**Kick-off: table tennis robot arm**

Our robotics research group needs a robot arm that returns table tennis balls, as a test bed for fast vision and control. The group will run it itself and change the control code daily. We build two a year in our instrument workshop. The shop has no wire eroder, and one fitter does all the assembly.

**Play**
- Five powered axes, holding an ordinary paddle: 170 g, blade 154 mm wide, handle 25 x 21 mm flaring to 29 x 23 mm. The ball weighs 2.7 g.
- Paddle centre at least 550 mm from the shoulder, and usable from 200 to 1,150 mm above the bench top.
- Any one of the four joints before the wrist must bring the paddle centre to 8 m/s within 45 degrees of run-up.
- One stroke every two seconds, for 30 minutes at a time.

**Installation**
- It stands on a laboratory bench with a 40 mm top, free at the rear and both sides. The bench may not be drilled.
- Above the bench, the stand stays within 850 mm wide, 500 mm deep and 1,050 mm high.
- Complete mass at most 15 kg, so that one person can lift it on and off.
- Supply is 48 V DC from a laboratory unit. Ball positions arrive by Ethernet from the room's cameras.
- Dry indoor room, 15 to 30 °C.

**Safety**
- A latching emergency stop on the stand cuts all drives.
- After a stop or a mains failure the arm may sink, but not fall: at least 2 s from level to rest.
- People stay outside the marked area while the drives are live.

**Cost**
- Aim for €20,000 per robot, shop hours included. Spend it on what makes the arm fast, and keep the rest plain.

Please come back with a layout, the torque figures for each axis, and an honest list of what must be tested.

## Design

### What an 8 m/s stroke asks of the joints

The arm is 270 mm from shoulder to elbow and 358 mm from there to the paddle centre: 628 mm in all. My link estimates are fork 0.88 kg at 0.08 m, upper arm 1.30 kg at 0.18 m, forearm 0.38 kg at 0.36 m, and hand with paddle 0.26 kg at 0.60 m.

- Inertia about the shoulder: sum of m·r² = 0.19, with the rotor about 0.20 kg m².
- Weight moment, arm level: 0.60 kg m x 9.81 = 5.9 N m.
- 8 m/s at 0.628 m is 12.7 rad/s. Within 45 degrees that takes 12.7² / (2 x 0.785) = 103 rad/s².

| Axis | Needed for 8 m/s | Drive, rated / peak | Speed needed / available |
|---|---|---|---|
| 1 swing, 2 lift | 0.20 x 103 + 6 = 27 N m | 14.5 / 34 N m | 730 / 2,400 °/s |
| 3 upper arm roll, elbow bent square | 0.039 x 318 + 1.2 = 14 N m | 14.5 / 34 N m | 1,280 / 2,400 °/s |
| 4 elbow | 0.045 x 318 + 1.2 = 16 N m | 23 / 53 N m | 1,280 / 1,530 °/s |
| 5 wrist roll | 0.0003 x 185 = 0.06 N m, to turn the paddle at 460 °/s within 10° | 0.6 / 3 N m | 460 °/s available |

A two-second cycle has 0.25 s at 27 N m, a 0.5 s return at 11 N m, and holding at 6 N m. The RMS is √((27² x 0.25 + 11² x 0.5 + 6² x 1.25) / 2) = 12 N m, under the rated 14.5.

### Choices that set the layout

| Question | Taken | Rejected | Why |
|---|---|---|---|
| Shoulder support | Arm standing out sideways from a frame | Column under the shoulder | The column would block strokes that pass below the shoulder |
| Frame | Slotted aluminium profile, 6.3 m | 25 mm steel tube, 2 mm wall | Steel adds about 4.2 kg: 15.9 kg, over the limit |
| Gearing | 6:1 | 50:1 | The same 2,400 rpm motor gives only 288 °/s |
| | | Direct drive | 0.19 N m/A x 30 A = 5.7 N m, against 27 |
| Elbow motor | 173 mm from the shoulder, with a belt | On the elbow, at 270 mm | 0.65 kg there adds 0.028 kg m², 14% |
| Wrist | Bought 82 g servo | A fifth large actuator | Eight times the mass, far from the shoulder |

### A frame that one person can carry

The shoulder axis lies 692 mm above the bench, near the middle of the playing heights. Two 914 mm uprights carry a 5 mm mounting plate. A peak stroke pushes sideways with about 0.6 x 170 = 100 N. Unbraced, each upright would bend 3.6 mm at shoulder height, so short braces hold the feet and two 895 mm braces run from the heads to the rear rail.

The weight resists tipping with 115 N x 0.33 m = 38 N m. A stroke with the arm raised can ask for 62 N x 0.69 m + 21 = 64 N m. Three bar clamps therefore hold the frame to the bench, with no drilling. Toward the arm the weight helps little: at peak torque the two rear clamps must hold (102 N x 0.69 m + 34) / 0.315 m = 330 N between them, which a pull test must confirm. Foam cushions the uprights below the mounting plate against a stray paddle; above it they are bare, and need foam too before release.

The emergency stop sits behind the rear rail with its knob facing backward, at least 830 mm from the shoulder. Inside the frame, on a side rail, the knob would be only 690 mm away, and the paddle's tip reaches 715 mm. The station hangs past the bench's edge, but a press pushes its 3 mm bracket against the rail: 500 N on the knob's upper edge bends it with 500 N x 0.025 m = 12 N m, or 89 MPa. Someone who leans on the knob's end with 200 N bends it with 200 N x 0.091 m = 18 N m, or 154 MPa at the screw holes. The 6061-T6 yields at about 240 MPa.

### One actuator, used four times

The cost aim decides this: one set of drawings, fixtures and spares serves axes 1 to 4, although the elbow needs less torque. The outer-rotor motor has a 60 mm stator bore, and the planetary stage sits inside it. The actuator is thus 98 mm across and only 38.5 mm long.

- Teeth are 12, 24 and 60, so the ratio is 1 + 60/12 = 6.
- Three 4 mm planet pins run out of the output face and drive the next link. Each carries 34 / (3 x 0.0144) = 790 N, or 63 MPa in shear.
- A crossed roller bearing, 50 x 61 x 5 mm, carries each output. On axis 1 a hard lift stroke tilts it with 34 + 102 N x 0.065 m = 41 N m, against 95 N m static.

With no wire eroder, the ring gear and the rotor hub's spline are broached. The ring is cut from steel that is already quenched and tempered, so no later heating can distort it.

### Elbow and wrist

The belt runs from 28 to 44 teeth. Blocked at peak torque it pulls 34 / 0.0223 = 1,530 N, against 1,720 N allowed when running and about 3,000 N at a stall. The motor pulley has a second bearing on a stub of the belt cover, so the actuator's bearing doesn't carry that pull alone. The elbow pin stands on an eccentric land; turning it moves the elbow 0.7 mm each way to tension the belt.

The upper arm is a milled channel with 2.2 mm side walls, and the cover makes it a box. At the wrist, two bearings carry the paddle. A slotted coupler passes on only torque, so the servo doesn't bear the paddle's weight.

### Materials and processes for two robots a year

No piece needs a mould or a die.

| Pieces | Material | Process |
|---|---|---|
| Rails and braces | 6063-T6 | Sawn; foot braces mitred |
| Joining plates, straps, mounting plate, stop bracket | 6061-T6 | Laser |
| Electronics plate; module bracket | 5052-H32 | Laser; bracket bent once |
| Actuator housings | 6061-T6 | Turned, milled |
| Carrier, rotor hub, ring gear adapter | 7075-T6 | Turned, milled; hub's spline broached |
| Sun, planets | 16MnCr5 | Hobbed, case-hardened, ground |
| Ring gear | 42CrMo4 | Turned, broached |
| Arm links, forearm truss | 7075-T6 | Milled |
| Belt pulleys | 6061-T6 toothed stock | Sawn, turned, milled |
| Paddle holder, wire clips, guards | PA12 | Powder printed |
| Harness block | PETG | Filament printed |

Bought: motor parts, bearings, belt, servo, computer, contactor, stop station, clamps, paddle and fasteners.

### Leads and loss of power

All leads run outside the joints in free loops. Ties on the stand and screwed P-clips on the arm take the pull before the plugs. Each actuator has its own fused 48 V lead and a CAN lead.

Four brakes would add mass and length to the arm. Instead, the drive boards short the motor phases on a stop, and the arm sinks against its own motors. After a mains failure, 0.6 F keeps the boards' logic alive for about 6 s.

### Building and servicing it

Within each unit, presses come first, while an anvil still reaches. The rotor goes into its rear bearing before the gear carrier closes the front. The wrist shaft goes in before the servo, which then slides in sideways and can later come out alone.

The frame is built first, then the four actuators, then the arm from the shoulder outward. Electrics, P-clips and bar clamps come at the end. The belt is laid on the elbow pulley in the open and slides into the upper arm with the forearm. It is tensioned only once the cover is on.

### Check against the brief

| Target | Verdict |
|---|---|
| Five axes, ordinary paddle | Met: four actuators and a servo; the holder is shaped to the 25 x 21 mm handle and its flare to 29 x 23 mm |
| Reach 550 mm | Met: 628 mm |
| Play at 200 to 1,150 mm | Met: straight arm 52° below level to 47° above |
| 8 m/s within 45° | To be tested; at most 27 of 34 N m calculated. The elbow is the tight one: it needs 1,280 °/s, and 1,530 °/s is its no-load speed at 48 V |
| Stroke every 2 s for 30 min | To be tested for winding heat; 12 of 14.5 N m RMS |
| Stand 850 x 500 x 1,050 mm | Met: about 700 x 490 x 940 mm, clamps and stop knob included |
| 15 kg | Met: 11.7 kg estimated; a cautious sum of all pieces, with clamps and electrics, gives 13.4 kg |
| 40 mm bench, undrilled | Met as drawn: clamps open to 150 mm. Their hold is to be tested by a pull of 330 N on the two rear ones. The stand must be set close to a rear corner of the bench, where the clamps reach both edges |
| 48 V, Ethernet | Met for the drives and the ball positions. The computer takes its 13 W over Ethernet, so the network port must supply power; whether the group's port does is still to be asked |
| Dry room, 15 to 30 °C | To be tested for winding heat at 30 °C |
| Latching stop on the stand | Met as drawn: it opens the 48 V contactor that feeds all five drives. Relying on that one contactor is still open, as the next row says |
| People outside the marked area | Missed: nothing senses a person, so keeping out is up to the users. Against a paddle at 8 m/s that is too little: before release, stepping into the marked area must cut the drives. Still to be worked out are the sensor, how far out it must act for the arm's measured stopping time, and whether a single contactor is enough to rely on. The model has nothing for this yet |
| Sinks in 2 s or more | To be tested; about 3 s estimated |
| €20,000 | Not costed; served by the common actuator, sawn profile and bought servo. Parts and shop hours must be priced before release |

Weak spots still open:
- The straight arm reaches 715 mm to the paddle's tip, but its shoulder is 692 mm up. Software must keep the hanging paddle off the bench, in a fixed layer that the daily code can't change. It has yet to be written.
- There are no mechanical end stops. Axes 1 to 4 need them, or a code error can tear the leads.
- With all drives at peak in the worst pose, axis 1's bearing could see about 90 of its 95 N m. The controller must not ask for that. On an estimate this is too close: the fixed layer must cap the torques, or the bearing must grow.
- After the computer has been off, the arm must start from a known pose. How a wrong one is caught must be worked out.

design.py (build123d, millimetres) builds the pieces and their assembly, and ends with product, the parts list, where each made piece names the folder of its shop programs. Its other words: bodies: what moves as one, the first standing still; joins: how the copies of a body hold; joints: a tree, each at 0 in the pose drawn; couples: gears, screws, belts and cables; cables: drawn only; order: each copy with the way it comes from, and how far; show: about six seconds of the product at work; stands: false if it is held, hung or bolted down; mounted: what a wall, door or bench holds; yearly: how many are made in a year; spec: the ratings, loads, sizes and flows of such a product; drives: what moves each axis; tools: tool points with their payload. Part 1 of 4:

FILE: design.py
"""Five-axis table tennis arm with its paddle, on a braced stand of slotted aluminium."""

from math import acos, asin, atan2, cos, degrees, hypot, pi, radians, sin, tan

from build123d import *


# ---- Fasteners (ISO 261 coarse threads, ISO 273 clearance holes, ISO 10642 countersinks)
PITCH = {2: 0.4, 2.5: 0.45, 3: 0.5, 4: 0.7, 5: 0.8, 6: 1.0}
CLEAR = {2: 2.4, 2.5: 2.9, 3: 3.4, 4: 4.5, 5: 5.5, 6: 6.6}
SINK = 2.24  # countersink across, in thread diameters
PLAIN_WASHER = (3.2, 7, 0.5)  # ISO 7089 M3
CORNER, SMALL_CORNER = 3.2, 2.2  # inside corners, for end mills of 6 and 4
LEAD = 0.3  # lead-in chamfer of seats, spigots and dowel holes
DOWEL_D, DOWEL_L = 4, 10
TIGHT, BEARING_TIGHT = 0.02, 0.01  # press seats of bought pins, and of bearings' outer rings and cups (N6), are this much under size
PRESS_HOLE, SLIP_HOLE, DOWEL_DEPTH = DOWEL_D - TIGHT, DOWEL_D + TIGHT, DOWEL_L / 2 + 0.5

# ---- Stand: 1010 profile, one inch square, with slots for M6
RAIL, RAIL_CORNER, RAIL_BORE = 25.4, 2, 5.2
SLOT, SLOT_LIP, SLOT_WIDE, SLOT_CORE = 6.5, 2.2, 14.8, 9
HALF = RAIL / 2
UPRIGHT_L, UPRIGHT_Y = 36 * RAIL, 3.5 * RAIL
CROSS_L, SIDE_L, REAR_X = 24 * RAIL, 14 * RAIL, 12.5 * RAIL
SIDE_Y, TOP_Z = CROSS_L / 2 + HALF, UPRIGHT_L + HALF
CROSSBAR_L, CENTRE_L = 2 * UPRIGHT_Y - RAIL, REAR_X - RAIL
NUT_W, NUT_T, NUT_END = 11, 3.2, 7  # slot nuts
PLATE_T, PLATE_CORNER = 3, 1.5
FOOT_L, FOOT_SEAT, FOOT_BORE = 6 * RAIL, 5, 11.5  # 45 degree brace: over its points, height and size of the screw seats
FOOT_REACH = (FOOT_L - RAIL) * sin(radians(45))  # from the frame's corner to either screw
NUB_W, NUB_PIVOT, NUB_THREAD, NUB_SEAT = 20, 17, 9, (11, 2)
STRAP_HOLES, BRACE_GAP = (28, 28 + RAIL), 17  # from the pivot
BRACE_HEAD_Z, BRACE_FOOT_Y = 908, 234
BRACE_HEAD = Vector(0, UPRIGHT_Y + HALF + NUB_PIVOT, BRACE_HEAD_Z)
BRACE_FOOT = Vector(REAR_X, BRACE_FOOT_Y, RAIL + NUB_PIVOT)
BRACE_WAY = (BRACE_FOOT - BRACE_HEAD).normalized()
BRACE_L = (BRACE_FOOT - BRACE_HEAD).length - 2 * BRACE_GAP
FOOT_TILT = degrees(asin(abs(BRACE_WAY.cross(Vector(0, 1, 0).cross(BRACE_WAY).normalized()).Z)))  # of the lower pivot
AXIS_Z = 692
MOUNT_W, MOUNT_T, MOUNT_PITCH = 8 * RAIL, 5, 45
MOUNT_WINDOW = (30, 32, -33)  # for the plugs and phase wires of actuator 1: width, height, middle
BLOCK_L, BLOCK_H, BLOCK_T, BLOCK_NOTCH, BLOCK_SCREW, BLOCK_WAY, BLOCK_WAY_D = 100, 25, 20, 22, 32, 64, 13
EYE_D, EYE_WALL, EYE_L, EYE_MOUTH = 9, 1.6, 6, 4  # eye for the harness: single leads pass its mouth, a tied bundle doesn't
BUNDLE_D, BRANCH_D, WRIST_LEADS_D = 8, 6, 4  # the harness, its branches to actuators 2 and 4, and the two leads that cross the elbow
BUSH_H, TIE = 1.5, (3.6, 1.2)  # head of the bush; width and thickness of a cable tie
P_CLIP_W, P_CLIP_T, P_CLIP_WALL, P_CLIP_THREAD = 9, 1, 1.5, 6.5  # DIN 3016 rubber-lined clips: band, doubled tab, band with lining, and the thread for their screws
BLOCK_UP = (MOUNT_W - BLOCK_H) / 2 + 2
SHELF_H, SHELF_Z, SHELF_PITCH = 5 * RAIL, 416, 4 * RAIL
FOAM_D, FOAM_BORE, FOAM_L, FOAM_OFFSET, FOAM_Z = 72, 31, 428, 10, {-1: 161, 1: 119}
SHORT_FOAM_D, SHORT_FOAM_L, SHORT_FOAM_AT, SHORT_FOAM_FLAT = 54, 145, (-8, 592), 2
BRACKET_X, BRACKET_W, BRACKET_FLAT, BRACKET_SLOPE, BRACKET_ANGLE = 223, 56, 16, 68, 25
MODULE, MODULE_HOLES = (66, 54, 24), [(x, y) for x in (-20, 8) for y in (-17, 17)]
MODULE_LID = (56, 46)
COMPUTER_Y, COMPUTER_HOLES = -55, [(y, z) for y in (3, 41) for z in (-50, 50)]
POWER_BOARD, POWER_BOARD_AT, POWER_PILLAR = (100, 56), (-50, 627), 30
STORE_WING = (64, 18)  # below the board, for the capacitors that bridge a mains failure
POWER_BOARD_HOLES = [(-18, -23), (-18, 23), (45, -23), (45, 8)]
POWER_INLET, POWER_OUTLETS, POWER_CANS = (-38, -14), [(x, 16) for x in (-6, 8, 22, 36)], [(x, -22) for x in (-9, 2, 13, 24, 35)]
BOARD_T, FUSE_AT, BRANCH_FUSES = 1.6, (-38, 7), [(x, -2) for x, _ in POWER_OUTLETS]
XT30_PINS, XT60_PINS, MR30_PINS, FUSE_PEG = (5, 1.8), (7.2, 4.5), (3.5, 1.8), 2.4  # pitch and holes of AMASS XT30, XT60 and MR30; hole for an ATO fuse holder's peg
CLAMP_THROAT, CLAMP_Z, BENCH_T = 64, RAIL + PLATE_T + 3.3, 40  # the upper pads lie on the screw heads of corner plates, the lower ones under the bench
STOP_BOX, STOP_Y, STOP_COLLAR, STOP_STEM, STOP_TRAVEL = (56, 56, 54), -130, (28, 10), 22, 4
STOP_HOLES, STOP_PLATE_W, STOP_SCREWS = [(x, y) for x in (-20, 20) for y in (-20, 20)], 92, [(x, HALF - STOP_BOX[1] / 2) for x in (-38, 38)]  # the box's bracket on the rear rail

# ---- Actuator: z = 0 is the output face, the phase wires and the plugs lie toward +X
CASE_R, CASE_IN_R, CASE_L, CASE_EDGE = 49, 47.8, 38.5, 0.8
FACE_Z, WALL_Z, RIM_Z, SPLIT_Z = -2, -4.7, -6, -21
CASE_SCREW_R, CASE_BOSS_R, CASE_THREAD, CASE_CLEAR = 46.5, 2.5, 6, 2.7
CASE_ANGLES = [45 * k for k in range(1, 8)]
NOTCH_W, NOTCH_Z = 5, -32  # for the heads of the housing's screws
FINGER_R, FINGER_W, FINGER_H, FINGER_ANGLES = 44.8, 6, 2, [22.5 + 90 * k for k in range(4)]  # centre the housings on each other
PILOT_R, PILOT_Z, LIP_R = 32.5, -0.4, 28.5
WINDOW_R, WINDOW_ANGLE = (37, 44), 30
FRONT_MOUNT_R, FRONT_RIB_W, REAR_MOUNT_R, DIAGONALS = 42, 6, 39, (45, 135, 225, 315)
ROLLER, ROLLER_LAND = (50, 61, 5), 53.8  # crossed roller bearing RAU5005: bore, outside, width, and over its inner ring; 3.5 kN or 95 N m static
# The washer and the adapter are screwed home on their faces. Behind each ring lies a shim, picked 0.02 thicker than the room that the ring leaves
ROLLER_Z, SHIM_T, SHOULDER_FILLET = FACE_Z - ROLLER[2], 0.25, 0.4
SHIM_Z = ROLLER_Z - SHIM_T
MODULE_M, SUN_TEETH, PLANET_TEETH, RING_TEETH, SHIFT, BACKLASH = 0.8, 12, 24, 60, 0.3, 0.04
RATIO = 1 + RING_TEETH / SUN_TEETH
PLANET_R, PLANET_ANGLES = MODULE_M * (SUN_TEETH + PLANET_TEETH) / 2, (0, 120, 240)
PLANET_Z, PLANET_W, NEEDLE_D = -17, 8, 8
PIN_OUT, PIN_L = 2.5, 22
RING_R, RING_TIP_R, RING_Z, RING_W = 27, 23.35, PLANET_Z, PLANET_W
RING_COLLAR, RING_FLANGE, END_PLAY = (27.3, 28.4), 0.7, 0.1  # the collar ends just behind the output bearing's outer ring, so that the ring gear can't creep
KEY, KEY_R, KEYS, KEY_CLOCK = (3, 6), 27.5, 4, 22.5  # pins shut in between ring gear and adapter
CARRIER_R, POST_R, POST_FOOT_Z, POST_TOP_Z, PLANET_ROOM_R = 26.8, 20, -8.7, -17.3, 11
POST_SCREW_R, POST_ANGLES, POST_THREAD = 15.5, (60, 180, 300), 6.8
WASHER_SCREW_R, WASHER_ANGLES = 22, [20 + 40 * k for k in range(9)]  # close to the ring that they clamp
CARRIER_POCKET, CARRIER_POCKET_R, CARRIER_POCKET_ANGLES = (8, 5.4), 19.3, [a + side * 40 for a in PLANET_ANGLES for side in (-1, 1)]
OUTPUT_SCREW_R, OUTPUT_ANGLES, OUTPUT_GRIP = 11, [30 + 60 * k for k in range(6)], 4.5
CAP_T, CAP_BORE = 2.5, 18
FRONT_BEARING, FRONT_BEARING_Z, FRONT_LIP_D = (4, 9, 4), -7.2, 7.4  # 684: both its rings are held both ways, and it locates the rotor
ROTOR_SCREW, ROTOR_THREAD, NOSE_SHORT = (2, 5, 5, 0.3), 5.5, 0.15  # thread, length, and its captive washer's size; the sun's nose ends inside the bearing
REAR_BEARING, REAR_BEARING_Z, FLOAT = (15, 24, 5), -25.2, 0.2  # 6802; a shaft's second bearing floats
REAR_SEAT_Z, FRONT_SEAT_D, REAR_SEAT_D, REAR_SHOULDER_D = REAR_BEARING_Z + REAR_BEARING[2], FRONT_BEARING[1] - BEARING_TIGHT, REAR_BEARING[1] - BEARING_TIGHT, 21.5
ADAPTER_R, ADAPTER_RIM_R, ADAPTER_FLANGE_Z, ADAPTER_END_Z, ADAPTER_SCREW_R = 38.7, 33.5, -8, -26, 36
ADAPTER_ANGLES, ADAPTER_POCKET, ADAPTER_WAIST_R, ADAPTER_LUG_R = [45 * k for k in range(8)], (13.7, 28.7, 4.7), 32.1, 4
ADAPTER_DOWEL, ADAPTER_DOWEL_R, ADAPTER_DOWEL_Z, ADAPTER_DOWEL_ANGLES = (3, 5), 34.3, -7.4, (67.5, 247.5)  # hand the reaction torque to the front housing
STATOR_R, STATOR_BORE, STATOR_Z, STATOR_L, STATOR_TEETH, COIL_END = 40.4, 60, -25, 15, 36, 1.5
MAGNETS, MAGNET_R, IRON_R, ROTOR_R, ROTOR_FRONT_Z = 42, 40.8, 42, 43.3, -9.5
WEB_Z, WEB_T, SPOKES, SPOKE_W, SPOKE_R = -27, 2, 6, 6, (19, 39)
SPLINE_D, SPLINE_BORE, SPLINE_LEAD, SUN_END_Z = 10.4, 9.1, 0.8, -28  # the sun's teeth run on into the rotor hub, with their tips ground down
DISC_D, DISC_T, DISC_Z = 30, 1.8, -28.3
FLOOR_Z, BOSS_Z, BOSS_R, STANDOFF_Z = -37.3, -30.5, 4.2, -33.5
DRIVE_BOARD_R, BOARD_SCREW_R, BOARD_WINDOW_R = 34, 30.5, 26
POWER_SOCKET, CAN_SOCKET, PHASE_SOCKET, LAMP_AT = (24.5, -5.5), (24.5, 7.5), (31, 0), (-12, 0)
PLUG_WINDOW, PHASE_WINDOW = (9, 26), (47, 13.4)  # in the rear housing; the second ends at this radius
CLIP_Z, CLIP_R, CLIP_LIP, CLIP_W = (-33, -11, -7.8), (44, 45.2), (41.5, 1), 12  # walls the phase wires off from the rotor, past both its ends
PHASE_PITCH, PHASE_D, PHASE_R = MR30_PINS[0], 1.4, 46.2
GUARD_R, GUARD_W, GUARD_H, GUARD_T, GUARD_TURN, GUARD_STRAP = 62, 28, 22, 2.5, 12, 11  # on actuator 4
PRESS = 0.03  # interference between two made pieces, on the diameter
SLIP, SPIGOT = 0.04, 0.08  # play of turned and bonded seats, and of milled spigots, on the diameter

# ---- Arm: Z runs outward along each link, Y along its hinge
SHOULDER_OUT, ROLL_OUT, UPPER_L = 60, 102.5, 270  # output 1 to the shoulder centre; from there to output 3 and to the elbow
SWING, LIFT, ROLL, ELBOW, WRIST = -42, 76, 7, -42, 24
LIFT_FACE = -19  # output face of actuator 2
TAB_R = 52.5  # arms that reach round the rim of an actuator end here
BASE_W, BASE_T, BASE_DOWEL = 66, 8, (17, 19.5)  # dowels stand differently in a base's two edges, so that its side pieces can't be swapped
BASE_NOTCHES, BASE_NOTCH_W = (3, 11), 15  # in its ends: the first sets the harness clip back from the sweep of the fork, the second saves weight
SPIDER_T, SPIDER_HUB_R, SPIDER_ARM, SPIDER_FILLET, LEG_W, TAB_H = 5.5, 19, 14, 6, 11, 3.8
LEG_X = REAR_MOUNT_R * cos(radians(45))
SPIDER_POCKET = (9, 32, 9, 3.5)  # in the inner face of each free arm of the rear spider: from, to, width, depth
FRONT_SPIDER_T, FRONT_SPIDER_R = 5, 36.5
FORK_GAP, FORK_T, FORK_W, FORK_SCREW, FORK_DOWEL = 51, 6, 34, 5, (11.5, 13)
FORK_L = ROLL_OUT - CASE_L
FORK_POCKET, FORK_WINDOWS, FORK_WINDOW = (15, 53, 26, 1.5), (24, 42), 10  # pocket: from, to, width, depth
FORK_BASE_ARM, FORK_BASE_HOLE, FORK_BASE_SEAT, FORK_CLIP_R = 16, 29, 4, 46.5
FORK_BOSS_D, FORK_BOSS_H, FORK_PIN_HEAD = 14.5, 1.5, 1
FORK_BEARING, FORK_LIP_D = (12, 21, 5), 18.5  # 6801
DRIVE_HUB_R, DRIVE_HUB_WALL = 22, 3.5
# Belt 5MGT-375 with carbon cords and 13 teeth in mesh, good for 1720 N running and about 3000 N at a stall.
# It pulls 650 N at rated torque, 1000 N when peak torque swings the forearm, and 1530 N when the forearm is blocked.
BELT_PITCH, BELT_L, BELT_W, BELT_BACK, BELT_CORD = 5, 375, 20, 1.9, 0.57
MOTOR_TEETH, ELBOW_TEETH, BELT_CENTRES = 28, 44, 96.66
GROOVE_W, GROOVE_DEPTH, GROOVE_TIP, TOOTH_LEAD = 3.1, 1.95, 0.5, 0.8  # 5MGT pulley stock, ISO 13050; the teeth are chamfered where the belt goes on
MOTOR_PULLEY_R, ELBOW_PULLEY_R = (n * BELT_PITCH / (2 * pi) - BELT_CORD for n in (MOTOR_TEETH, ELBOW_TEETH))
BELT_RATIO = ELBOW_TEETH / MOTOR_TEETH
PULLEY_W, PULLEY_LEAD, PULLEY_HUB_R, PULLEY_SCREW_R, PULLEY_POCKET, PULLEY_WEB = BELT_W + 0.5, 1.5, 19, 24.5, (18.2, 31), 4
PULLEY_SCREWS, PULLEY_DOWELS, PULLEY_HOLES, PULLEY_HOLE_D = [30 + 60 * k for k in range(6)], (0, 180), (60, 120, 240, 300), 10
MOTOR_PULLEY_L, MOTOR_PULLEY_BORE = PULLEY_LEAD + PULLEY_W, 12
STUB_BEARING, STUB_BORE = (20, 32, 7), 16  # 6804 inside the motor pulley, on a stub of the belt cover: it shares the belt's pull with the bearing of output 4
STUB_D = STUB_BEARING[0] - 0.03  # a greased sliding fit: the belt's pull stands still on the inner ring, and the cover goes on and off by hand
FLANGE_R, FLANGE_T, FLANGE_THREAD, FLANGE_SCREW_R = 24.5, 1.5, 5.5, 18.2  # pulley flange, on M2
ELBOW_AT, MOTOR_CLOCK = UPPER_L - ROLL_OUT, 22.5  # elbow from output 3
MOTOR_AT = ELBOW_AT - BELT_CENTRES
SEAT_Y, SEAT_T, SEAT_R, DECK_END, DECK_BLEND = 1, 3, 50, 122, 3  # the face of the upper arm that actuator 4 is screwed to
UPPER_W, SIDE_T, BACK_Y, RIB_AT = 70, 2.2, -25, 36.6
FLOOR_FROM, FLOOR_Y, FLOOR_T, WALL_Y, MOUTH_W, MOUTH_L = 128.5, -23.6, 5, -3, 79.4, 5  # the open end that the elbow pulley slides into
FLARE_AT, FLOOR_RAMP, FLOOR_END_ANGLE = 110, (122, 143), 55  # where the walls begin to spread, and where the back rises to the floor
COVER_T, COVER_PAD, COVER_BOSS_R, COVER_THREAD, COVER_END, KEY_HOLE = 2, (24, 1.2), 3, 7.5, 47, 6  # the belt is plucked through the gap at its end
COVER_SCREWS, COVER_DOWEL = (-32.5, -26, 18, 24.5), 30.5  # along each wall, from the motor
ROOT_L, ROOT_BACK_Y, ROOT_Y = 30, -18.5, 24
GUSSET_Y, ROOT_WINDOW = 5, (30, 18)  # the last lets the screws of output 3 through
SIGHT_HOLES, SIGHT_D = [(-6, 106.5), (-6, 115)], 5  # in both walls, beside the belt's runs
ELBOW_BEARING, ELBOW_BEARING_Y = (20, 32, 7), (-23, -4.5)  # two 71804, back to back
ELBOW_BOSS_D, ELBOW_HEAD, ELBOW_PIN_BORE, ELBOW_THREAD, ELBOW_CAP_D, ELBOW_CAP_T = 23.5, (47, 3), 15, 9, 36, 2
# The elbow pin stands on an eccentric land. Turned by a pin spanner within its slots, it moves the elbow 0.7 each way and tensions the belt
ECCENTRIC, LAND_D, PIN_SCREW_R, PIN_SCREWS, PIN_SLOT, SPANNER_R, SPANNER_D = 2, 28, 18, [30 + 60 * k for k in range(6)], 40, 11, 3.1
ELBOW_FACE_Y, ELBOW_PIECE_R, ELBOW_PIECE_T, RIB_T, RIB_START = 3.5, 33, 6, 2.5, 16
CUP_T, CUP_BORE, CUP_SCREW = 1.5, 53, (32.5, -6)  # the guard that closes the cup round the elbow pulley; the cup is split there for the belt to go in
ELBOW_LIP = (36.3, 1.5)  # guides the belt's front edge
FOREARM_Y, TRUSS_W, TRUSS_FROM, TRUSS_TO, TRUSS_BAR, TRUSS_WALL, TRUSS_CORNER = 5, 36, 58, 175, 5.5, 2.5, 5.2
BULKHEAD, TRUSS_BORE, TRUSS_THREAD, DIAGONAL, SERVO_SEAT = 6, 21, 9, 3.5, (5.4, 0.5)  # the last is the spot face of a servo screw
BLOCK_WALL, TRUSS_SCREWS, TRUSS_DOWELS = 6, [(x, y) for x in (-8.5, 8.5) for y in (-13, 13)], [(x, -4.5) for x in (-13.5, 13.5)]
SERVO, SERVO_AXIS, SERVO_Z = (46.5, 28.5, 34), 11.25, 68.5  # Dynamixel XM430 case
SERVO_SCREWS = [(x, z) for x in (4, 28) for z in (11, 23)]
HORN_D, HORN_T, HORN_HUB, HORN_SCREW_R = 20.5, 2, (8, 2), 8
COUPLER_Z, COUPLER_FLANGE, COUPLER_D, TONGUE = SERVO_Z + SERVO[2] + HORN_T, 4, 11.6, (5, 4)  # the tongue is this thick and long
TONGUE_CLOCK = -WRIST  # from the flats of the shaft's head: with the paddle at the ready, the tongue lies along the servo's way in
# The wrist bearings, 6802 and 6800, stand against lips that lie between them
WRIST_BEARING, WRIST_LIP_D, TAIL_BEARING, TAIL_LIP_D = (15, 24, 5), 21.5, (10, 19, 5), 16.5
E_CLIP, CLIP_PLAY = (7, 14, 0.9, 6.1), 0.1  # DIN 6799: groove, outside, thickness, mouth
SHAFT_Z, TAIL_Z, WRIST_BEARING_Z = COUPLER_Z + COUPLER_FLANGE + 0.5, 115.5, TRUSS_TO - WRIST_BEARING[2]
SHAFT_COLLAR, SHAFT_BORE = (17.5, 1.5), (10, 145)  # the shaft is hollow down to this height
HEAD_D, HEAD_FLATS, HEAD_Z, HEAD_NECK = 28, 22, (TRUSS_TO + SHAFT_COLLAR[1], 191.5), (17, 4.5)  # the holder grips the flats and hooks into the neck
HOLDER, HOLDER_TO, HOLDER_GAP, HOLDER_CORNER = (33, 28), 250, 1, 10
LUG_Z, LUG_GAP = (180.5, 188), 0.3  # the first ear is a long one: its two screws draw it shut beside the head of the shaft
EAR_X, EAR_R, EAR_T, EAR_Z = 20, 3.6, 4, [*LUG_Z, *[199 + 13 * k for k in range(4)]]
HANDLE, HANDLE_BUTT, HANDLE_FROM, HANDLE_CORNER = (25, 21), (29, 23), 192, 8  # flared toward its end
CONVERTER, CONVERTER_AT, COUPLING_AT = (20, 7, 30), (8, 143), (-4.5, 98)
WRIST_FUSE = (4.5, 12)  # in the wrist's supply lead, behind actuator 4
BLADE_W, BLADE_T, BLADE_TIP, BLADE_MID, RUBBER_FROM, RUBBER_W, RUBBER_T = 154, 6, 445, 358, 284, 76, 3.8
EDGE_TAPE_W, EDGE_TAPE_T = 12, 0.5


def polar(radius, angles):
    """Points on a circle."""
    return [(radius * cos(radians(a)), radius * sin(radians(a))) for a in angles]


def broken(corners):
    """A turned outline from corners (r, z) or (r, z, chamfer)."""
    points = []
    for before, (r, z, *size), after in zip(corners[-1:] + corners, corners, corners[1:] + corners[:1]):
        for other in (before, after) if size else ():
            step = size[0] / hypot(other[0] - r, other[1] - z)
            points.append((r + (other[0] - r) * step, z + (other[1] - z) * step))
        if not size:
            points.append((r, z))
    return points


def section(corners):
    """Half of a round piece, as a sketch to revolve about Z."""
    with BuildSketch(Plane.XZ) as half:
        with BuildLine():
            Polyline(broken(corners), close=True)
        make_face()
    return half.sketch


def cutter(*steps):
    """The room of a hole that goes down from z = 0, from its (diameter, depth) corners."""
    points = [(0, 0, 0), *((d / 2, 0, -depth) for d, depth in steps), (0, 0, -steps[-1][1])]
    return Solid.revolve(Face(Wire.make_polygon(points)), 360, Axis.Z)


def plain_hole(d, depth):
    return cutter((d, 0), (d, depth))


def seat_hole(d, depth):
    return cutter((d + 2 * LEAD, 0), (d, LEAD), (d, depth))


def sunk_hole(m, depth):
    return cutter((SINK * m, 0), (CLEAR[m], (SINK * m - CLEAR[m]) / 2), (CLEAR[m], depth))


def stepped_hole(m, depth, d, step):
    return cutter((d, 0), (d, step), (CLEAR[m], step), (CLEAR[m], depth))


def tapped_hole(m, depth):
    """Blind, with the tap drill two pitches deeper."""
    core = m - PITCH[m]
    return cutter((m, 0), (m, depth), (core, depth), (core, depth + 2 * PITCH[m]))


def across(y):
    """A plane square to the Y axis, on which the sketch's y runs along Z; its normal is -Y."""
    return Plane((0, y, 0), (1, 0, 0), (0, -1, 0))


def upward(z, points):
    return Locations(*[Location((x, y, z), (180, 0, 0)) for x, y in points])


def downward(z, points):
    return Locations(*[(x, y, z) for x, y in points])


def rounded(sketch, inside=0.0, outside=0.0):
    """The sketch with the inside and outside corners of its outline rounded."""
    for radius in (inside, -outside):
        if radius:
            outline = sketch.face().outer_wire().offset_2d(radius).offset_2d(-radius)
            sketch = Sketch([Face(outline, sketch.face().inner_wires())])
    return sketch


def groove_sketch(radius, count, width, clock=0, outward=1):
    """Round-bottomed grooves as an end mill leaves them, with the middles of their bottoms on this radius."""
    with BuildSketch() as grooves:
        with PolarLocations(radius, count, clock):
            SlotCenterPoint((outward, 0), (0, 0), width)
    return grooves.sketch


def pulley_sketch(radius, teeth):
    """The section of 5MGT pulley stock."""
    with BuildSketch() as stock:
        Circle(radius)
        with PolarLocations(radius - GROOVE_DEPTH + GROOVE_W / 2, teeth):
            Circle(GROOVE_W / 2, mode=Mode.SUBTRACT)
        fillet([corner for corner in stock.vertices() if abs(hypot(corner.X, corner.Y) - radius) < 0.001], GROOVE_TIP)
    return stock.sketch


def loop_sketch(small, large, centres):
    """What a band round two wheels encloses: the small one lies on the origin, the large one toward +Y."""
    lean = degrees(asin((large - small) / centres))
    near, far = polar(small, (-lean, -90, lean - 180)), [(x, y + centres) for x, y in polar(large, (-lean, 90, lean + 180))]
    with BuildSketch() as loop:
        with BuildLine():
            ThreePointArc(*near)
            ThreePointArc(*far)
            Line(near[0], far[0])
            Line(near[2], far[2])
        make_face()
    return loop.sketch


def gear_sketch(teeth, shift, backlash, tip, root):
    """An involute wheel of 20 degrees with a tooth on +X."""
    pitch = MODULE_M * teeth / 2
    base, involute = pitch * cos(radians(20)), lambda a: tan(a) - a
    thick = (MODULE_M * (pi / 2 + 2 * shift * tan(radians(20))) - backlash) / (2 * pitch) + involute(radians(20))
    half = lambda r: degrees(thick - involute(acos(min(base / r, 1))))
    start = max(base, root)
    flank = (start, (start + tip) / 2, tip)
    with BuildSketch() as wheel:
        with BuildLine():
            for k in range(teeth):
                at = lambda r, side, turn=0: polar(r, [(k + turn) * 360 / teeth + side * half(r)])[0]
                for side in (-1, 1):
                    ThreePointArc(*[at(r, side) for r in flank])
                    if root < base:
                        Line(at(root, side), at(base, side))
                ThreePointArc(at(tip, -1), at(tip, 0), at(tip, 1))
                ThreePointArc(at(root, 1), at(root, 0, 0.5), at(root, -1, 1))
        make_face()
    return wheel.sketch


def outer_gear(teeth, shift):
    pitch = MODULE_M * teeth / 2
    return gear_sketch(teeth, shift, BACKLASH, pitch + MODULE_M * (1 + shift), pitch - MODULE_M * (1.25 - shift))


def ring_spaces():
    return gear_sketch(RING_TEETH, -SHIFT, -BACKLASH, MODULE_M * (RING_TEETH / 2 + 1.25 - SHIFT), RING_TIP_R)


# ======================================================================== Stand


def rail_sketch():
    lip, floor = HALF - SLOT_LIP, SLOT_CORE / 2
    knee = lip - 1.5
    side = [(HALF + 1, SLOT / 2), (lip, SLOT / 2), (lip, SLOT_WIDE / 2), (knee, SLOT_WIDE / 2), (floor, SLOT_WIDE / 2 - knee + floor)]
    with BuildSketch() as profile:
        RectangleRounded(RAIL, RAIL, RAIL_CORNER)
        with PolarLocations(0, 4):
            Polygon(*side, *[(x, -y) for x, y in side[::-1]], align=None, mode=Mode.SUBTRACT)
        Circle(RAIL_BORE / 2, mode=Mode.SUBTRACT)
    return profile.sketch


def rail(length):
    with BuildPart() as part:
        extrude(rail_sketch(), length / 2, both=True)
    return part.part


def make_upright():
    return rail(UPRIGHT_L)


def make_crossbar():
    return rail(CROSSBAR_L)


def make_cross_rail():
    return rail(CROSS_L)


def make_side_rail():
    return rail(SIDE_L)


def make_centre_rail():
    return rail(CENTRE_L)


def make_long_brace():
    return rail(BRACE_L)


def foot_faces():
    """The two mitres of a foot brace; Z points into the brace."""
    return [Plane((0, 0, end * (FOOT_L - RAIL) / 2), (0, 1, 0), (1, 0, -end)) for end in (-1, 1)]


def make_foot_brace():
    with BuildPart() as part:
        extrude(rail_sketch(), FOOT_L / 2, both=True)
        for mitre in foot_faces():
            split(bisect_by=mitre)
            with Locations(mitre.offset(RAIL)):
                add(stepped_hole(6, RAIL + 1, FOOT_BORE, RAIL - FOOT_SEAT), mode=Mode.SUBTRACT)
    return part.part


CORNER_HOLES = [(0, 0), (RAIL, 0), (2 * RAIL, 0), (0, RAIL), (0, 2 * RAIL)]
TEE_HOLES = [(-RAIL, 0), (0, 0), (RAIL, 0), (0, RAIL), (0, 2 * RAIL)]


def joining_plate(corners, holes):
    with BuildPart() as part:
        with BuildSketch() as outline:
            Polygon(*[(x * HALF, y * HALF) for x, y in corners], align=None)
            fillet(outline.vertices(), PLATE_CORNER)
            with Locations(*holes):
                Circle(CLEAR[6] / 2, mode=Mode.SUBTRACT)
        extrude(amount=PLATE_T)
    return part.part


def make_corner_plate():
    return joining_plate([(-1, -1), (5, -1), (5, 1), (1, 5), (-1, 5)], CORNER_HOLES)


def make_tee_plate():
    return joining_plate([(-3, -1), (3, -1), (3, 1), (1, 5), (-1, 5), (-3, 1)], TEE_HOLES)


def make_pivot_strap():
    with BuildPart() as part:
        with BuildSketch():
            SlotCenterPoint((STRAP_HOLES[1] / 2, 0), (0, 0), RAIL)
            with Locations(*[(x, 0) for x in (0, *STRAP_HOLES)]):
                Circle(CLEAR[6] / 2, mode=Mode.SUBTRACT)
        extrude(amount=PLATE_T)
    return part.part


def nub_cheeks(tilt):
    """The two faces that the straps lie on; Z points outward."""
    way = Vector(cos(radians(tilt)), 0, sin(radians(tilt)))
    return [Plane(Vector(0, 0, NUB_PIVOT) + way * side * HALF, (0, 1, 0), way * side) for side in (-1, 1)]


def nub(tilt):
    with BuildPart() as part:
        Box(2 * RAIL, NUB_W, RAIL, align=(Align.CENTER, Align.CENTER, Align.MIN))
        for cheek in nub_cheeks(tilt):
            split(bisect_by=cheek, keep=Keep.BOTTOM)
            with Locations(cheek):
                add(plain_hole(6, NUB_THREAD), mode=Mode.SUBTRACT)
                add(plain_hole(6 - PITCH[6], HALF), mode=Mode.SUBTRACT)
        with downward(RAIL, [(0, 0)]):
            add(stepped_hole(6, RAIL, *NUB_SEAT), mode=Mode.SUBTRACT)
    return part.part


def make_head_nub():
    return nub(0)


def make_foot_nub():
    return nub(FOOT_TILT)


MOUNT_HOLES = [(side * UPRIGHT_Y, k * MOUNT_PITCH) for side in (1, -1) for k in range(-2, 3)]
PILLAR_HOLES = [(-POWER_BOARD_AT[0] - x, POWER_BOARD_AT[1] - AXIS_Z + y) for x, y in POWER_BOARD_HOLES]
BLOCK_HOLES = [(side * BLOCK_SCREW, BLOCK_UP) for side in (1, -1)]


def make_mounting_plate():
    with BuildPart() as part:
        with BuildSketch():
            RectangleRounded(MOUNT_W, MOUNT_W, 3)
            with Locations(*MOUNT_HOLES):
                Circle(CLEAR[6] / 2, mode=Mode.SUBTRACT)
            with Locations(*polar(REAR_MOUNT_R, DIAGONALS), *BLOCK_HOLES):
                Circle(CLEAR[4] / 2, mode=Mode.SUBTRACT)
            with Locations(*PILLAR_HOLES):  # tapped M3
                Circle(1.5, mode=Mode.SUBTRACT)
            with Locations((0, MOUNT_WINDOW[2])):
                RectangleRounded(*MOUNT_WINDOW[:2], 3, mode=Mode.SUBTRACT)
            with Locations((-BLOCK_WAY, BLOCK_UP), (0, -LAMP_AT[0])):  # for the shoulder's leads with their plugs, and the lamp of actuator 1
                Circle(BLOCK_WAY_D / 2, mode=Mode.SUBTRACT)
        extrude(amount=MOUNT_T)
    return part.part


SHELF_HOLES = [(side * UPRIGHT_Y, k * SHELF_PITCH / 2) for side in (-1, 1) for k in (-1, 1)]


def make_electronics_plate():
    with BuildPart() as part:
        with BuildSketch():
            RectangleRounded(MOUNT_W, SHELF_H, 3)
            with Locations(*SHELF_HOLES):
                Circle(CLEAR[6] / 2, mode=Mode.SUBTRACT)
            with Locations(*[(COMPUTER_Y + y, z) for y, z in COMPUTER_HOLES]):
                Circle(CLEAR[3] / 2, mode=Mode.SUBTRACT)
        extrude(amount=PLATE_T)
    return part.part


def bracket_slope():
    """The upper face of the bracket's raised leg, from the end of its bend."""
    rise, run = sin(radians(BRACKET_ANGLE)), cos(radians(BRACKET_ANGLE))
    return Plane((0, BRACKET_FLAT + PLATE_T * rise, PLATE_T * (2 - run)), (1, 0, 0), (0, -rise, run))


MODULE_SEAT = (12, 40)  # the module's middle on the raised leg


def make_module_bracket():
    with BuildPart() as part:
        with BuildSketch(Plane.YZ):
            with BuildLine():
                foot = Line((-HALF, PLATE_T), (BRACKET_FLAT, PLATE_T))
                bend = JernArc(foot @ 1, (1, 0), PLATE_T, BRACKET_ANGLE)
                PolarLine(bend @ 1, BRACKET_SLOPE, BRACKET_ANGLE)
                offset(amount=PLATE_T, side=Side.RIGHT)
            make_face()
        extrude(amount=BRACKET_W / 2, both=True)
        with downward(PLATE_T, [(-HALF, 0), (HALF, 0)]):
            add(plain_hole(CLEAR[6], PLATE_T), mode=Mode.SUBTRACT)
        with Locations(*[bracket_slope() * Pos(MODULE_SEAT[0] + x, MODULE_SEAT[1] + y) for x, y in MODULE_HOLES]):
            add(plain_hole(CLEAR[3], PLATE_T), mode=Mode.SUBTRACT)
    return part.part


def make_stop_bracket():
    """The stop box stands out backward from it, so that a press on the knob pushes it against the rear rail."""
    with BuildPart() as part:
        with BuildSketch():
            RectangleRounded(STOP_PLATE_W, STOP_BOX[1], PLATE_CORNER)
            with Locations(*STOP_SCREWS):
                Circle(CLEAR[6] / 2, mode=Mode.SUBTRACT)
        extrude(amount=PLATE_T)
        with upward(0, STOP_HOLES):
            add(sunk_hole(3, PLATE_T), mode=Mode.SUBTRACT)
    return part.part


def make_harness_block():
    with BuildPart() as part:
        Box(BLOCK_L, BLOCK_H, BLOCK_T, align=(Align.CENTER, Align.CENTER, Align.MIN))
        chamfer(part.edges().group_by(Axis.Z)[-1], 1.5)
        with Locations((0, 0, EYE_L)):
            Box(BLOCK_NOTCH, BLOCK_H, BLOCK_T, align=(Align.CENTER, Align.CENTER, Align.MIN), mode=Mode.SUBTRACT)
        with BuildSketch():
            with Locations((0, (BLOCK_H + EYE_D) / 2)):
                Circle(EYE_D / 2 + EYE_WALL)
                Circle(EYE_D / 2, mode=Mode.SUBTRACT)
                Rectangle(EYE_MOUTH, EYE_D, align=(Align.CENTER, Align.MIN), mode=Mode.SUBTRACT)
        extrude(amount=EYE_L)
        with upward(0, [(x, 0) for x, _ in BLOCK_HOLES]):  # heat-set inserts M4
            add(plain_hole(5, 9), mode=Mode.SUBTRACT)
    return part.part


def bumper_sketch():
    """Foam tube, slit at the back where the electronics plate comes out."""
    with BuildSketch() as profile:
        with Locations((0, -FOAM_OFFSET)):
            Circle(FOAM_D / 2)
        Circle(FOAM_BORE / 2, mode=Mode.SUBTRACT)
        Polygon((0, 0), (FOAM_D, FOAM_D * 0.6), (HALF, FOAM_D), (HALF, HALF), align=None, mode=Mode.SUBTRACT)
    return profile.sketch


def make_long_bumper():
    with BuildPart() as part:
        extrude(bumper_sketch(), FOAM_L / 2, both=True)
    return part.part


def make_short_bumper():
    with BuildPart() as part:
        Cylinder(SHORT_FOAM_D / 2, SHORT_FOAM_L)
    return part.part


def make_distribution_board():
    with BuildPart() as part:
        with BuildSketch() as outline:
            Rectangle(*POWER_BOARD)
            with Locations((POWER_BOARD[0] / 2, -POWER_BOARD[1] / 2)):
                Rectangle(*STORE_WING, align=Align.MAX)
            fillet(outline.vertices(), 2)
            with Locations(*POWER_BOARD_HOLES):
                Circle(1.6, mode=Mode.SUBTRACT)
            for places, (pitch, hole) in (([POWER_INLET], XT60_PINS), (POWER_OUTLETS, XT30_PINS)):
                with Locations(*places), GridLocations(0, pitch, 1, 2):
                    Circle(hole / 2, mode=Mode.SUBTRACT)
            with Locations(FUSE_AT, *BRANCH_FUSES):
                Circle(FUSE_PEG / 2, mode=Mode.SUBTRACT)
        extrude(amount=BOARD_T)
    return part.part


# ======================================================================== Actuator


def cavity_sketch(fingers=()):
    """The room in either housing, between the bosses of its screws."""
    with BuildSketch() as room:
        Circle(CASE_IN_R)
        with Locations(*polar(CASE_SCREW_R, CASE_ANGLES)):
            Circle(CASE_BOSS_R, mode=Mode.SUBTRACT)
        for angle in fingers:
            with PolarLocations(FINGER_R, 1, angle):
                Rectangle(FINGER_W, FINGER_W, align=(Align.MIN, Align.CENTER), mode=Mode.SUBTRACT)
    return rounded(room.sketch, 0, CORNER)


def front_room():
    """What is hollow in the front housing between the ribs that its tapped holes lie in."""
    with BuildSketch() as room:
        Circle(CASE_IN_R)
        with Locations(*[Rot(0, 0, a) * Pos(FRONT_MOUNT_R, 0) for a in CASE_ANGLES]):
            SlotCenterPoint((CASE_R / 2, 0), (0, 0), FRONT_RIB_W, mode=Mode.SUBTRACT)
    return rounded(room.sketch, 0, CORNER)


def window_sketch():
    with BuildSketch() as window:
        Circle(WINDOW_R[1])
        Circle(WINDOW_R[0], mode=Mode.SUBTRACT)
        Polygon((0, 0), *polar(2 * CASE_R, (-WINDOW_ANGLE / 2, WINDOW_ANGLE / 2)), align=None, mode=Mode.INTERSECT)
        fillet(window.vertices(), CORNER)
    return window.sketch


FRONT_HOUSING = [(LIP_R, PILOT_Z), (PILOT_R, PILOT_Z, LEAD), (PILOT_R, FACE_Z), (CASE_R, FACE_Z, CASE_EDGE), (CASE_R, SPLIT_Z), (CASE_SCREW_R - CASE_BOSS_R - 0.5, SPLIT_Z),
                 (CASE_SCREW_R - CASE_BOSS_R - 0.5, RIM_Z), (ADAPTER_R + 0.25, RIM_Z), (ADAPTER_R + 0.25, WALL_Z), (ROLLER[1] / 2, WALL_Z, LEAD), (ROLLER[1] / 2, FACE_Z), (LIP_R, FACE_Z)]


def make_front_housing():
    with BuildPart() as part:
        revolve(section(FRONT_HOUSING), Axis.Z)
        with BuildSketch(Plane.XY.offset(SPLIT_Z)):
            add(cavity_sketch())
        extrude(amount=RIM_Z - SPLIT_Z, mode=Mode.SUBTRACT)
        with BuildSketch(Plane.XY.offset(RIM_Z)):
            add(front_room())
        extrude(amount=WALL_Z - RIM_Z, mode=Mode.SUBTRACT)
        with BuildSketch():
            with PolarLocations(0, 8, 22.5):
                add(window_sketch())
        extrude(amount=RIM_Z, mode=Mode.SUBTRACT)
        with downward(FACE_Z, polar(ADAPTER_SCREW_R, ADAPTER_ANGLES)):
            add(sunk_hole(3, FACE_Z - WALL_Z), mode=Mode.SUBTRACT)
        with upward(WALL_Z, polar(ADAPTER_DOWEL_R, ADAPTER_DOWEL_ANGLES)):
            add(seat_hole(ADAPTER_DOWEL[0] + TIGHT, FACE_Z - WALL_Z), mode=Mode.SUBTRACT)
        with downward(FACE_Z, polar(FRONT_MOUNT_R, CASE_ANGLES)):  # tapped M3
            add(plain_hole(3, FACE_Z - RIM_Z), mode=Mode.SUBTRACT)
        with upward(SPLIT_Z, polar(CASE_SCREW_R, CASE_ANGLES)):
            add(tapped_hole(2.5, CASE_THREAD), mode=Mode.SUBTRACT)
    return part.part


REAR_HOUSING = [(BOARD_WINDOW_R, -CASE_L), (CASE_R, -CASE_L, CASE_EDGE), (CASE_R, SPLIT_Z), (CASE_IN_R - SPIGOT / 2, SPLIT_Z), (CASE_IN_R - SPIGOT / 2, SPLIT_Z + FINGER_H, LEAD), (BOARD_WINDOW_R, SPLIT_Z + FINGER_H)]


def rear_room(level):
    """What is hollow in the rear housing above its floor (0), above the board's seats (1) and above its bosses (2)."""
    with BuildSketch() as room:
        add(cavity_sketch(FINGER_ANGLES))
        ribs = [(BOARD_SCREW_R, 2.5, DIAGONALS), (REAR_MOUNT_R, BOSS_R, DIAGONALS), (CASE_SCREW_R, BOSS_R, CASE_ANGLES)]
        for inner, radius, angles in (ribs, ribs[1:], [])[level]:
            with Locations(*[Rot(0, 0, a) * Pos(inner, 0) for a in angles]):
                SlotCenterPoint((CASE_R / 2, 0), (0, 0), 2 * radius, mode=Mode.SUBTRACT)
    return rounded(room.sketch, 0, CORNER - 0.1) if level < 2 else room.sketch


def make_rear_housing():
    with BuildPart() as part:
        revolve(section(REAR_HOUSING), Axis.Z)
        for level, z in enumerate((FLOOR_Z, STANDOFF_Z, BOSS_Z)):
            extrude(Plane.XY.offset(z) * rear_room(level), CASE_L, dir=(0, 0, 1), mode=Mode.SUBTRACT)
        with BuildSketch(Plane.XY.offset(SPLIT_Z)):
            Circle(CASE_R)
            with PolarLocations(FINGER_R, len(FINGER_ANGLES), FINGER_ANGLES[0]):
                Rectangle(FINGER_W, FINGER_W, align=(Align.MIN, Align.CENTER), mode=Mode.SUBTRACT)
        extrude(amount=FINGER_H, mode=Mode.SUBTRACT)
        with BuildSketch(Plane.XY.offset(-CASE_L)):
            with Locations(*[Rot(0, 0, a) * Pos(CASE_SCREW_R, 0) for a in CASE_ANGLES]):
                SlotCenterPoint((NOTCH_W, 0), (0, 0), NOTCH_W)
        extrude(amount=NOTCH_Z + CASE_L, mode=Mode.SUBTRACT)
        with BuildSketch(Plane.XY.offset(-CASE_L)):
            with Locations((POWER_SOCKET[0], 0)):
                RectangleRounded(*PLUG_WINDOW, SMALL_CORNER)
            RectangleRounded(*PHASE_WINDOW, SMALL_CORNER, align=(Align.MIN, Align.CENTER))
        extrude(amount=FLOOR_Z + CASE_L, mode=Mode.SUBTRACT)
        for m, radius, angles in ((CASE_CLEAR, CASE_SCREW_R, CASE_ANGLES), (4, REAR_MOUNT_R, DIAGONALS), (2, BOARD_SCREW_R, DIAGONALS)):  # the last two are tapped
            with downward(SPLIT_Z, polar(radius, angles)):
                add(plain_hole(m, CASE_L), mode=Mode.SUBTRACT)
    return part.part

COLLAR_ROOM = (RING_COLLAR[1] + END_PLAY, RING_Z + RING_W - RING_FLANGE - END_PLAY)
ADAPTER = [(ROLLER[1] / 2, WALL_Z, LEAD), (ADAPTER_R, WALL_Z), (ADAPTER_R, ADAPTER_FLANGE_Z), (ADAPTER_WAIST_R, ADAPTER_FLANGE_Z), (ADAPTER_WAIST_R, STATOR_Z + STATOR_L),
           (STATOR_BORE / 2 + PRESS / 2, STATOR_Z + STATOR_L), (STATOR_BORE / 2 + PRESS / 2, ADAPTER_END_Z, 0.5), (REAR_SHOULDER_D / 2, ADAPTER_END_Z), (REAR_SHOULDER_D / 2, REAR_BEARING_Z),
           (REAR_SEAT_D / 2, REAR_BEARING_Z), (REAR_SEAT_D / 2, REAR_SEAT_Z, LEAD), (RING_R - 1, REAR_SEAT_Z), (RING_R - 1, RING_Z), (RING_R, RING_Z), (RING_R, COLLAR_ROOM[1], LEAD), COLLAR_ROOM,
           (COLLAR_ROOM[0], SHIM_Z), (ROLLER[1] / 2, SHIM_Z)]


def make_ring_gear_adapter():
    """The output bearing's outer ring centres it on the front housing; its flange lies on the housing's wall, on two dowels."""
    inner, outer, depth = ADAPTER_POCKET
    dowels = polar(ADAPTER_DOWEL_R, ADAPTER_DOWEL_ANGLES)
    with BuildSketch() as lugs:
        Circle(ADAPTER_RIM_R)
        with Locations(*polar(ADAPTER_SCREW_R, ADAPTER_ANGLES)):
            Circle(ADAPTER_LUG_R)
        with Locations(*dowels):
            Circle(ADAPTER_DOWEL[0])
    with BuildPart() as part:
        revolve(section(ADAPTER), Axis.Z)
        extrude(Plane.XY.offset(ADAPTER_END_Z) * rounded(lugs.sketch, CORNER), CASE_L, dir=(0, 0, 1), mode=Mode.INTERSECT)
        with BuildSketch(Plane.XY.offset(ADAPTER_END_Z)):
            Circle(outer)
            Circle(inner, mode=Mode.SUBTRACT)
        extrude(amount=depth, mode=Mode.SUBTRACT)
        extrude(Plane.XY.offset(RING_Z) * groove_sketch(KEY_R, KEYS, KEY[0] + SLIP, KEY_CLOCK, -1), CASE_L, mode=Mode.SUBTRACT)
        with downward(WALL_Z, polar(ADAPTER_SCREW_R, ADAPTER_ANGLES)):  # tapped M3
            add(plain_hole(3, WALL_Z - ADAPTER_FLANGE_Z), mode=Mode.SUBTRACT)
        with downward(WALL_Z, dowels):
            add(seat_hole(ADAPTER_DOWEL[0] - TIGHT, WALL_Z - ADAPTER_FLANGE_Z), mode=Mode.SUBTRACT)
    return part.part


RING_L, KEY_ROOM = ROLLER_Z - END_PLAY - RING_Z, KEY[1] + 0.3
RING_BLANK = [(RING_TIP_R - 0.2, 0), (RING_R + PRESS / 2, 0, 0.5), (RING_R + PRESS / 2, RING_W - RING_FLANGE), (RING_COLLAR[1], RING_W - RING_FLANGE, LEAD), (RING_COLLAR[1], RING_L),
              (RING_COLLAR[0], RING_L), (RING_COLLAR[0], RING_W), (RING_TIP_R - 0.2, RING_W)]


def make_ring_gear():
    # Cut from quenched and tempered tube and not heated again, so that the thin ring stays round; its flanks see 600 MPa at peak torque.
    with BuildPart() as part:
        revolve(section(RING_BLANK), Axis.Z)
        extrude(ring_spaces(), RING_W, mode=Mode.SUBTRACT)
        extrude(groove_sketch(KEY_R, KEYS, KEY[0] + SLIP, KEY_CLOCK), KEY_ROOM, mode=Mode.SUBTRACT)
    return part.part


def make_inner_shim():
    """It lies round the fillet of the carrier's shoulder."""
    return make_sleeve(ROLLER[0] + 2 * SHOULDER_FILLET, 2 * CARRIER_R, SHIM_T)


def make_outer_shim():
    return make_sleeve(2 * COLLAR_ROOM[0] + END_PLAY, ROLLER[1] - 2 * SHOULDER_FILLET, SHIM_T)


def make_planet():
    with BuildPart() as part:
        extrude(outer_gear(PLANET_TEETH, -SHIFT), PLANET_W)
        with downward(PLANET_W, [(0, 0)]):
            add(seat_hole(NEEDLE_D - BEARING_TIGHT, PLANET_W), mode=Mode.SUBTRACT)
    return part.part


SUN_FACE_Z, SUN_TOP_Z, SUN_TIP_R = PLANET_Z + PLANET_W + 0.2, FRONT_BEARING_Z + FRONT_BEARING[2] - NOSE_SHORT, MODULE_M * (SUN_TEETH / 2 + 1 + SHIFT)
SUN_NOSE = [(0, SUN_TOP_Z), (FRONT_BEARING[0] / 2, SUN_TOP_Z, LEAD), (FRONT_BEARING[0] / 2, FRONT_BEARING_Z), (2.7, FRONT_BEARING_Z), (2.7, SUN_FACE_Z)]
SUN_SHANK = [(SPLINE_D / 2, REAR_SEAT_Z), (SPLINE_D / 2, SUN_END_Z, 0.5), (0, SUN_END_Z)]


def make_sun():
    """Its splined shank is pressed into the rotor hub as far as the full teeth; a screw in its nose holds the rotor to the front bearing."""
    with BuildPart() as part:
        extrude(Plane.XY.offset(SUN_END_Z) * outer_gear(SUN_TEETH, SHIFT), SUN_TOP_Z - SUN_END_Z)
        revolve(section([*SUN_NOSE, (SPLINE_D, SUN_FACE_Z), (SPLINE_D, REAR_SEAT_Z), *SUN_SHANK]), Axis.Z, mode=Mode.INTERSECT)
        with downward(SUN_TOP_Z, [(0, 0)]):
            add(tapped_hole(ROTOR_SCREW[0], ROTOR_THREAD), mode=Mode.SUBTRACT)
    return part.part


PIN_SEAT_D = DOWEL_D - PRESS
CARRIER = [(FRONT_SEAT_D / 2, FACE_Z, LEAD), (ROLLER[0] / 2, FACE_Z, LEAD), (ROLLER[0] / 2, SHIM_Z), (CARRIER_R, SHIM_Z), (CARRIER_R, POST_FOOT_Z),
           (POST_R, POST_FOOT_Z), (POST_R, POST_TOP_Z), (FRONT_LIP_D / 2, POST_TOP_Z), (FRONT_LIP_D / 2, FRONT_BEARING_Z), (FRONT_SEAT_D / 2, FRONT_BEARING_Z)]


def make_carrier():
    with BuildPart() as part:
        revolve(section(CARRIER), Axis.Z)
        fillet(part.edges().filter_by(GeomType.CIRCLE).sort_by_distance((ROLLER[0] / 2, 0, SHIM_Z))[0], SHOULDER_FILLET)
        with BuildSketch(Plane.XY.offset(POST_TOP_Z)):
            with Locations((0, 0), *polar(PLANET_R, PLANET_ANGLES)):
                Circle(PLANET_ROOM_R)
        extrude(amount=POST_FOOT_Z - POST_TOP_Z, mode=Mode.SUBTRACT)
        with downward(FACE_Z, polar(PLANET_R, PLANET_ANGLES)):
            add(seat_hole(PIN_SEAT_D, FACE_Z - POST_FOOT_Z), mode=Mode.SUBTRACT)
        for m, radius, angles in ((4, OUTPUT_SCREW_R, OUTPUT_ANGLES), (3, WASHER_SCREW_R, WASHER_ANGLES)):  # tapped
            with downward(FACE_Z, polar(radius, angles)):
                add(plain_hole(m, FACE_Z - POST_FOOT_Z), mode=Mode.SUBTRACT)
        with downward(FACE_Z, polar(CARRIER_POCKET_R, CARRIER_POCKET_ANGLES)):
            add(plain_hole(*CARRIER_POCKET), mode=Mode.SUBTRACT)
        with upward(POST_TOP_Z, polar(POST_SCREW_R, POST_ANGLES)):
            add(tapped_hole(3, POST_THREAD), mode=Mode.SUBTRACT)
    return part.part


def make_carrier_cap():
    with BuildPart() as part:
        Cylinder(POST_R, CAP_T, align=(Align.CENTER, Align.CENTER, Align.MIN))
        Hole(CAP_BORE / 2)
        with downward(CAP_T, polar(PLANET_R, PLANET_ANGLES)):
            add(seat_hole(SLIP_HOLE, CAP_T), mode=Mode.SUBTRACT)
        with upward(0, polar(POST_SCREW_R, POST_ANGLES)):
            add(sunk_hole(3, CAP_T), mode=Mode.SUBTRACT)
    return part.part


WASHER_END_Z = FRONT_BEARING_Z + FRONT_BEARING[2] + END_PLAY
WASHER = [(FRONT_LIP_D / 2, 0), (CARRIER_R, 0, LEAD), (CARRIER_R, FACE_Z), ((FRONT_BEARING[1] - SLIP) / 2, FACE_Z), ((FRONT_BEARING[1] - SLIP) / 2, WASHER_END_Z, LEAD), (FRONT_LIP_D / 2, WASHER_END_Z)]


def make_clamping_washer():
    """It lies flat on the carrier, so that the output screws clamp solid metal; its spigot stays clear of the front bearing."""
    with BuildPart() as part:
        revolve(section(WASHER), Axis.Z)
        with downward(0, polar(PLANET_R, PLANET_ANGLES)):
            add(plain_hole(DOWEL_D + 0.2, -FACE_Z), mode=Mode.SUBTRACT)
        with downward(0, polar(OUTPUT_SCREW_R, OUTPUT_ANGLES)):
            add(plain_hole(CLEAR[4], -FACE_Z), mode=Mode.SUBTRACT)
        with downward(0, polar(WASHER_SCREW_R, WASHER_ANGLES)):
            add(sunk_hole(3, -FACE_Z), mode=Mode.SUBTRACT)
    return part.part


HUB_SHOULDER_R = REAR_BEARING[0] / 2 + 1.2
ROTOR_HUB = [(SPLINE_BORE / 2, REAR_SEAT_Z, SPLINE_LEAD), (REAR_BEARING[0] / 2, REAR_SEAT_Z, LEAD), (REAR_BEARING[0] / 2, REAR_BEARING_Z - FLOAT), (HUB_SHOULDER_R, REAR_BEARING_Z - FLOAT),
             (HUB_SHOULDER_R, WEB_Z + 0.5), (SPOKE_R[0] - 2, WEB_Z + 0.5), (SPOKE_R[0] - 1.5, WEB_Z), (IRON_R - SLIP / 2, WEB_Z, LEAD), (IRON_R - SLIP / 2, WEB_Z - WEB_T),
             ((DISC_D + SLIP) / 2, WEB_Z - WEB_T), ((DISC_D + SLIP) / 2, DISC_Z), (SPLINE_BORE / 2, DISC_Z)]


def spline_spaces():
    """Tight on the tips and flanks of the sun's shank; the flanks see 23 MPa at peak torque."""
    return gear_sketch(SUN_TEETH, SHIFT, BACKLASH + TIGHT / 2, (SPLINE_D - TIGHT) / 2, SPLINE_BORE / 2 + TIGHT)


def make_rotor_hub():
    with BuildPart() as part:
        revolve(section(ROTOR_HUB), Axis.Z)
        with BuildSketch(Plane.XY.offset(WEB_Z)) as windows:
            Circle(SPOKE_R[1])
            Circle(SPOKE_R[0], mode=Mode.SUBTRACT)
            with PolarLocations(0, SPOKES):
                Rectangle(IRON_R, SPOKE_W, align=(Align.MIN, Align.CENTER), mode=Mode.SUBTRACT)
            fillet(windows.vertices(), 4.5)
        extrude(amount=-WEB_T, mode=Mode.SUBTRACT)
        extrude(Plane.XY.offset(DISC_Z) * spline_spaces(), REAR_SEAT_Z - DISC_Z, mode=Mode.SUBTRACT)
    return part.part


def make_wire_clip():
    """A duct on the housing's wall, with a groove for each phase wire and a lip over the rotor's front edge."""
    (rear, ribs, front), (inner, outer), (lip, lip_t) = CLIP_Z, CLIP_R, CLIP_LIP
    with BuildPart() as part:
        revolve(section([(lip, front), (outer, front, 0.6), (outer, ribs), (CASE_IN_R - SLIP / 2, ribs), (CASE_IN_R - SLIP / 2, rear, 1), (inner, rear), (inner, front - lip_t), (lip, front - lip_t)]), Axis.Z)
        Box(CASE_R, CLIP_W, 2 * CASE_L, align=(Align.MIN, Align.CENTER, Align.CENTER), mode=Mode.INTERSECT)
        with BuildSketch(Plane.XY.offset(rear)):
            with Locations(*[(PHASE_R, k * PHASE_PITCH) for k in (-1, 0, 1)]):
                SlotCenterPoint((2, 0), (0, 0), PHASE_D + 0.4)
        extrude(amount=ribs - rear, mode=Mode.SUBTRACT)
    return part.part


def make_cable_guard():
    """z = 0 is the rear face of the actuator, which lies above it."""
    with BuildPart() as part:
        with BuildSketch():
            SlotArc(CenterArc((0, 0), REAR_MOUNT_R, -DIAGONALS[0], 2 * DIAGONALS[0]), GUARD_STRAP)
            SlotArc(CenterArc((0, 0), CASE_R - 1, -GUARD_TURN, 2 * GUARD_TURN), GUARD_STRAP)
            with Locations(*polar(REAR_MOUNT_R, DIAGONALS[::3])):
                Circle(CLEAR[4] / 2, mode=Mode.SUBTRACT)
        extrude(amount=-GUARD_T)
        with BuildSketch(Plane.XZ.rotated((0, 0, GUARD_TURN))):
            inner, knee = CASE_R + 0.2, GUARD_R - GUARD_T
            Polygon((REAR_MOUNT_R - 2, -GUARD_T), (GUARD_R, -GUARD_T), (GUARD_R, 5), (inner + GUARD_T, GUARD_H), (inner, GUARD_H), (inner, 0), (REAR_MOUNT_R - 2, 0), align=None)
            Polygon((inner + 1.5, 0), (knee, 0), (knee, 4.5), (inner + 1.5, GUARD_H - GUARD_T), align=None, mode=Mode.SUBTRACT)
        extrude(amount=GUARD_W / 2, both=True)
        with BuildSketch():  # way of the phase wires
            RectangleRounded(PHASE_WINDOW[0] + 0.5, PHASE_WINDOW[1], SMALL_CORNER, align=(Align.MIN, Align.CENTER))
        extrude(amount=-GUARD_T, mode=Mode.SUBTRACT)
    return part.part


def make_drive_board():
    """The parts stand on its upper side, which faces the rear housing's floor."""
    with BuildPart() as part:
        Cylinder(DRIVE_BOARD_R, BOARD_T, align=(Align.CENTER, Align.CENTER, Align.MIN))
        with Locations(*polar(BOARD_SCREW_R, DIAGONALS)):
            Hole(1.1)
        with Locations(POWER_SOCKET), GridLocations(0, XT30_PINS[0], 1, 2):
            Hole(XT30_PINS[1] / 2)
        with Locations(PHASE_SOCKET), GridLocations(0, MR30_PINS[0], 1, 3):
            Hole(MR30_PINS[1] / 2)
    return part.part
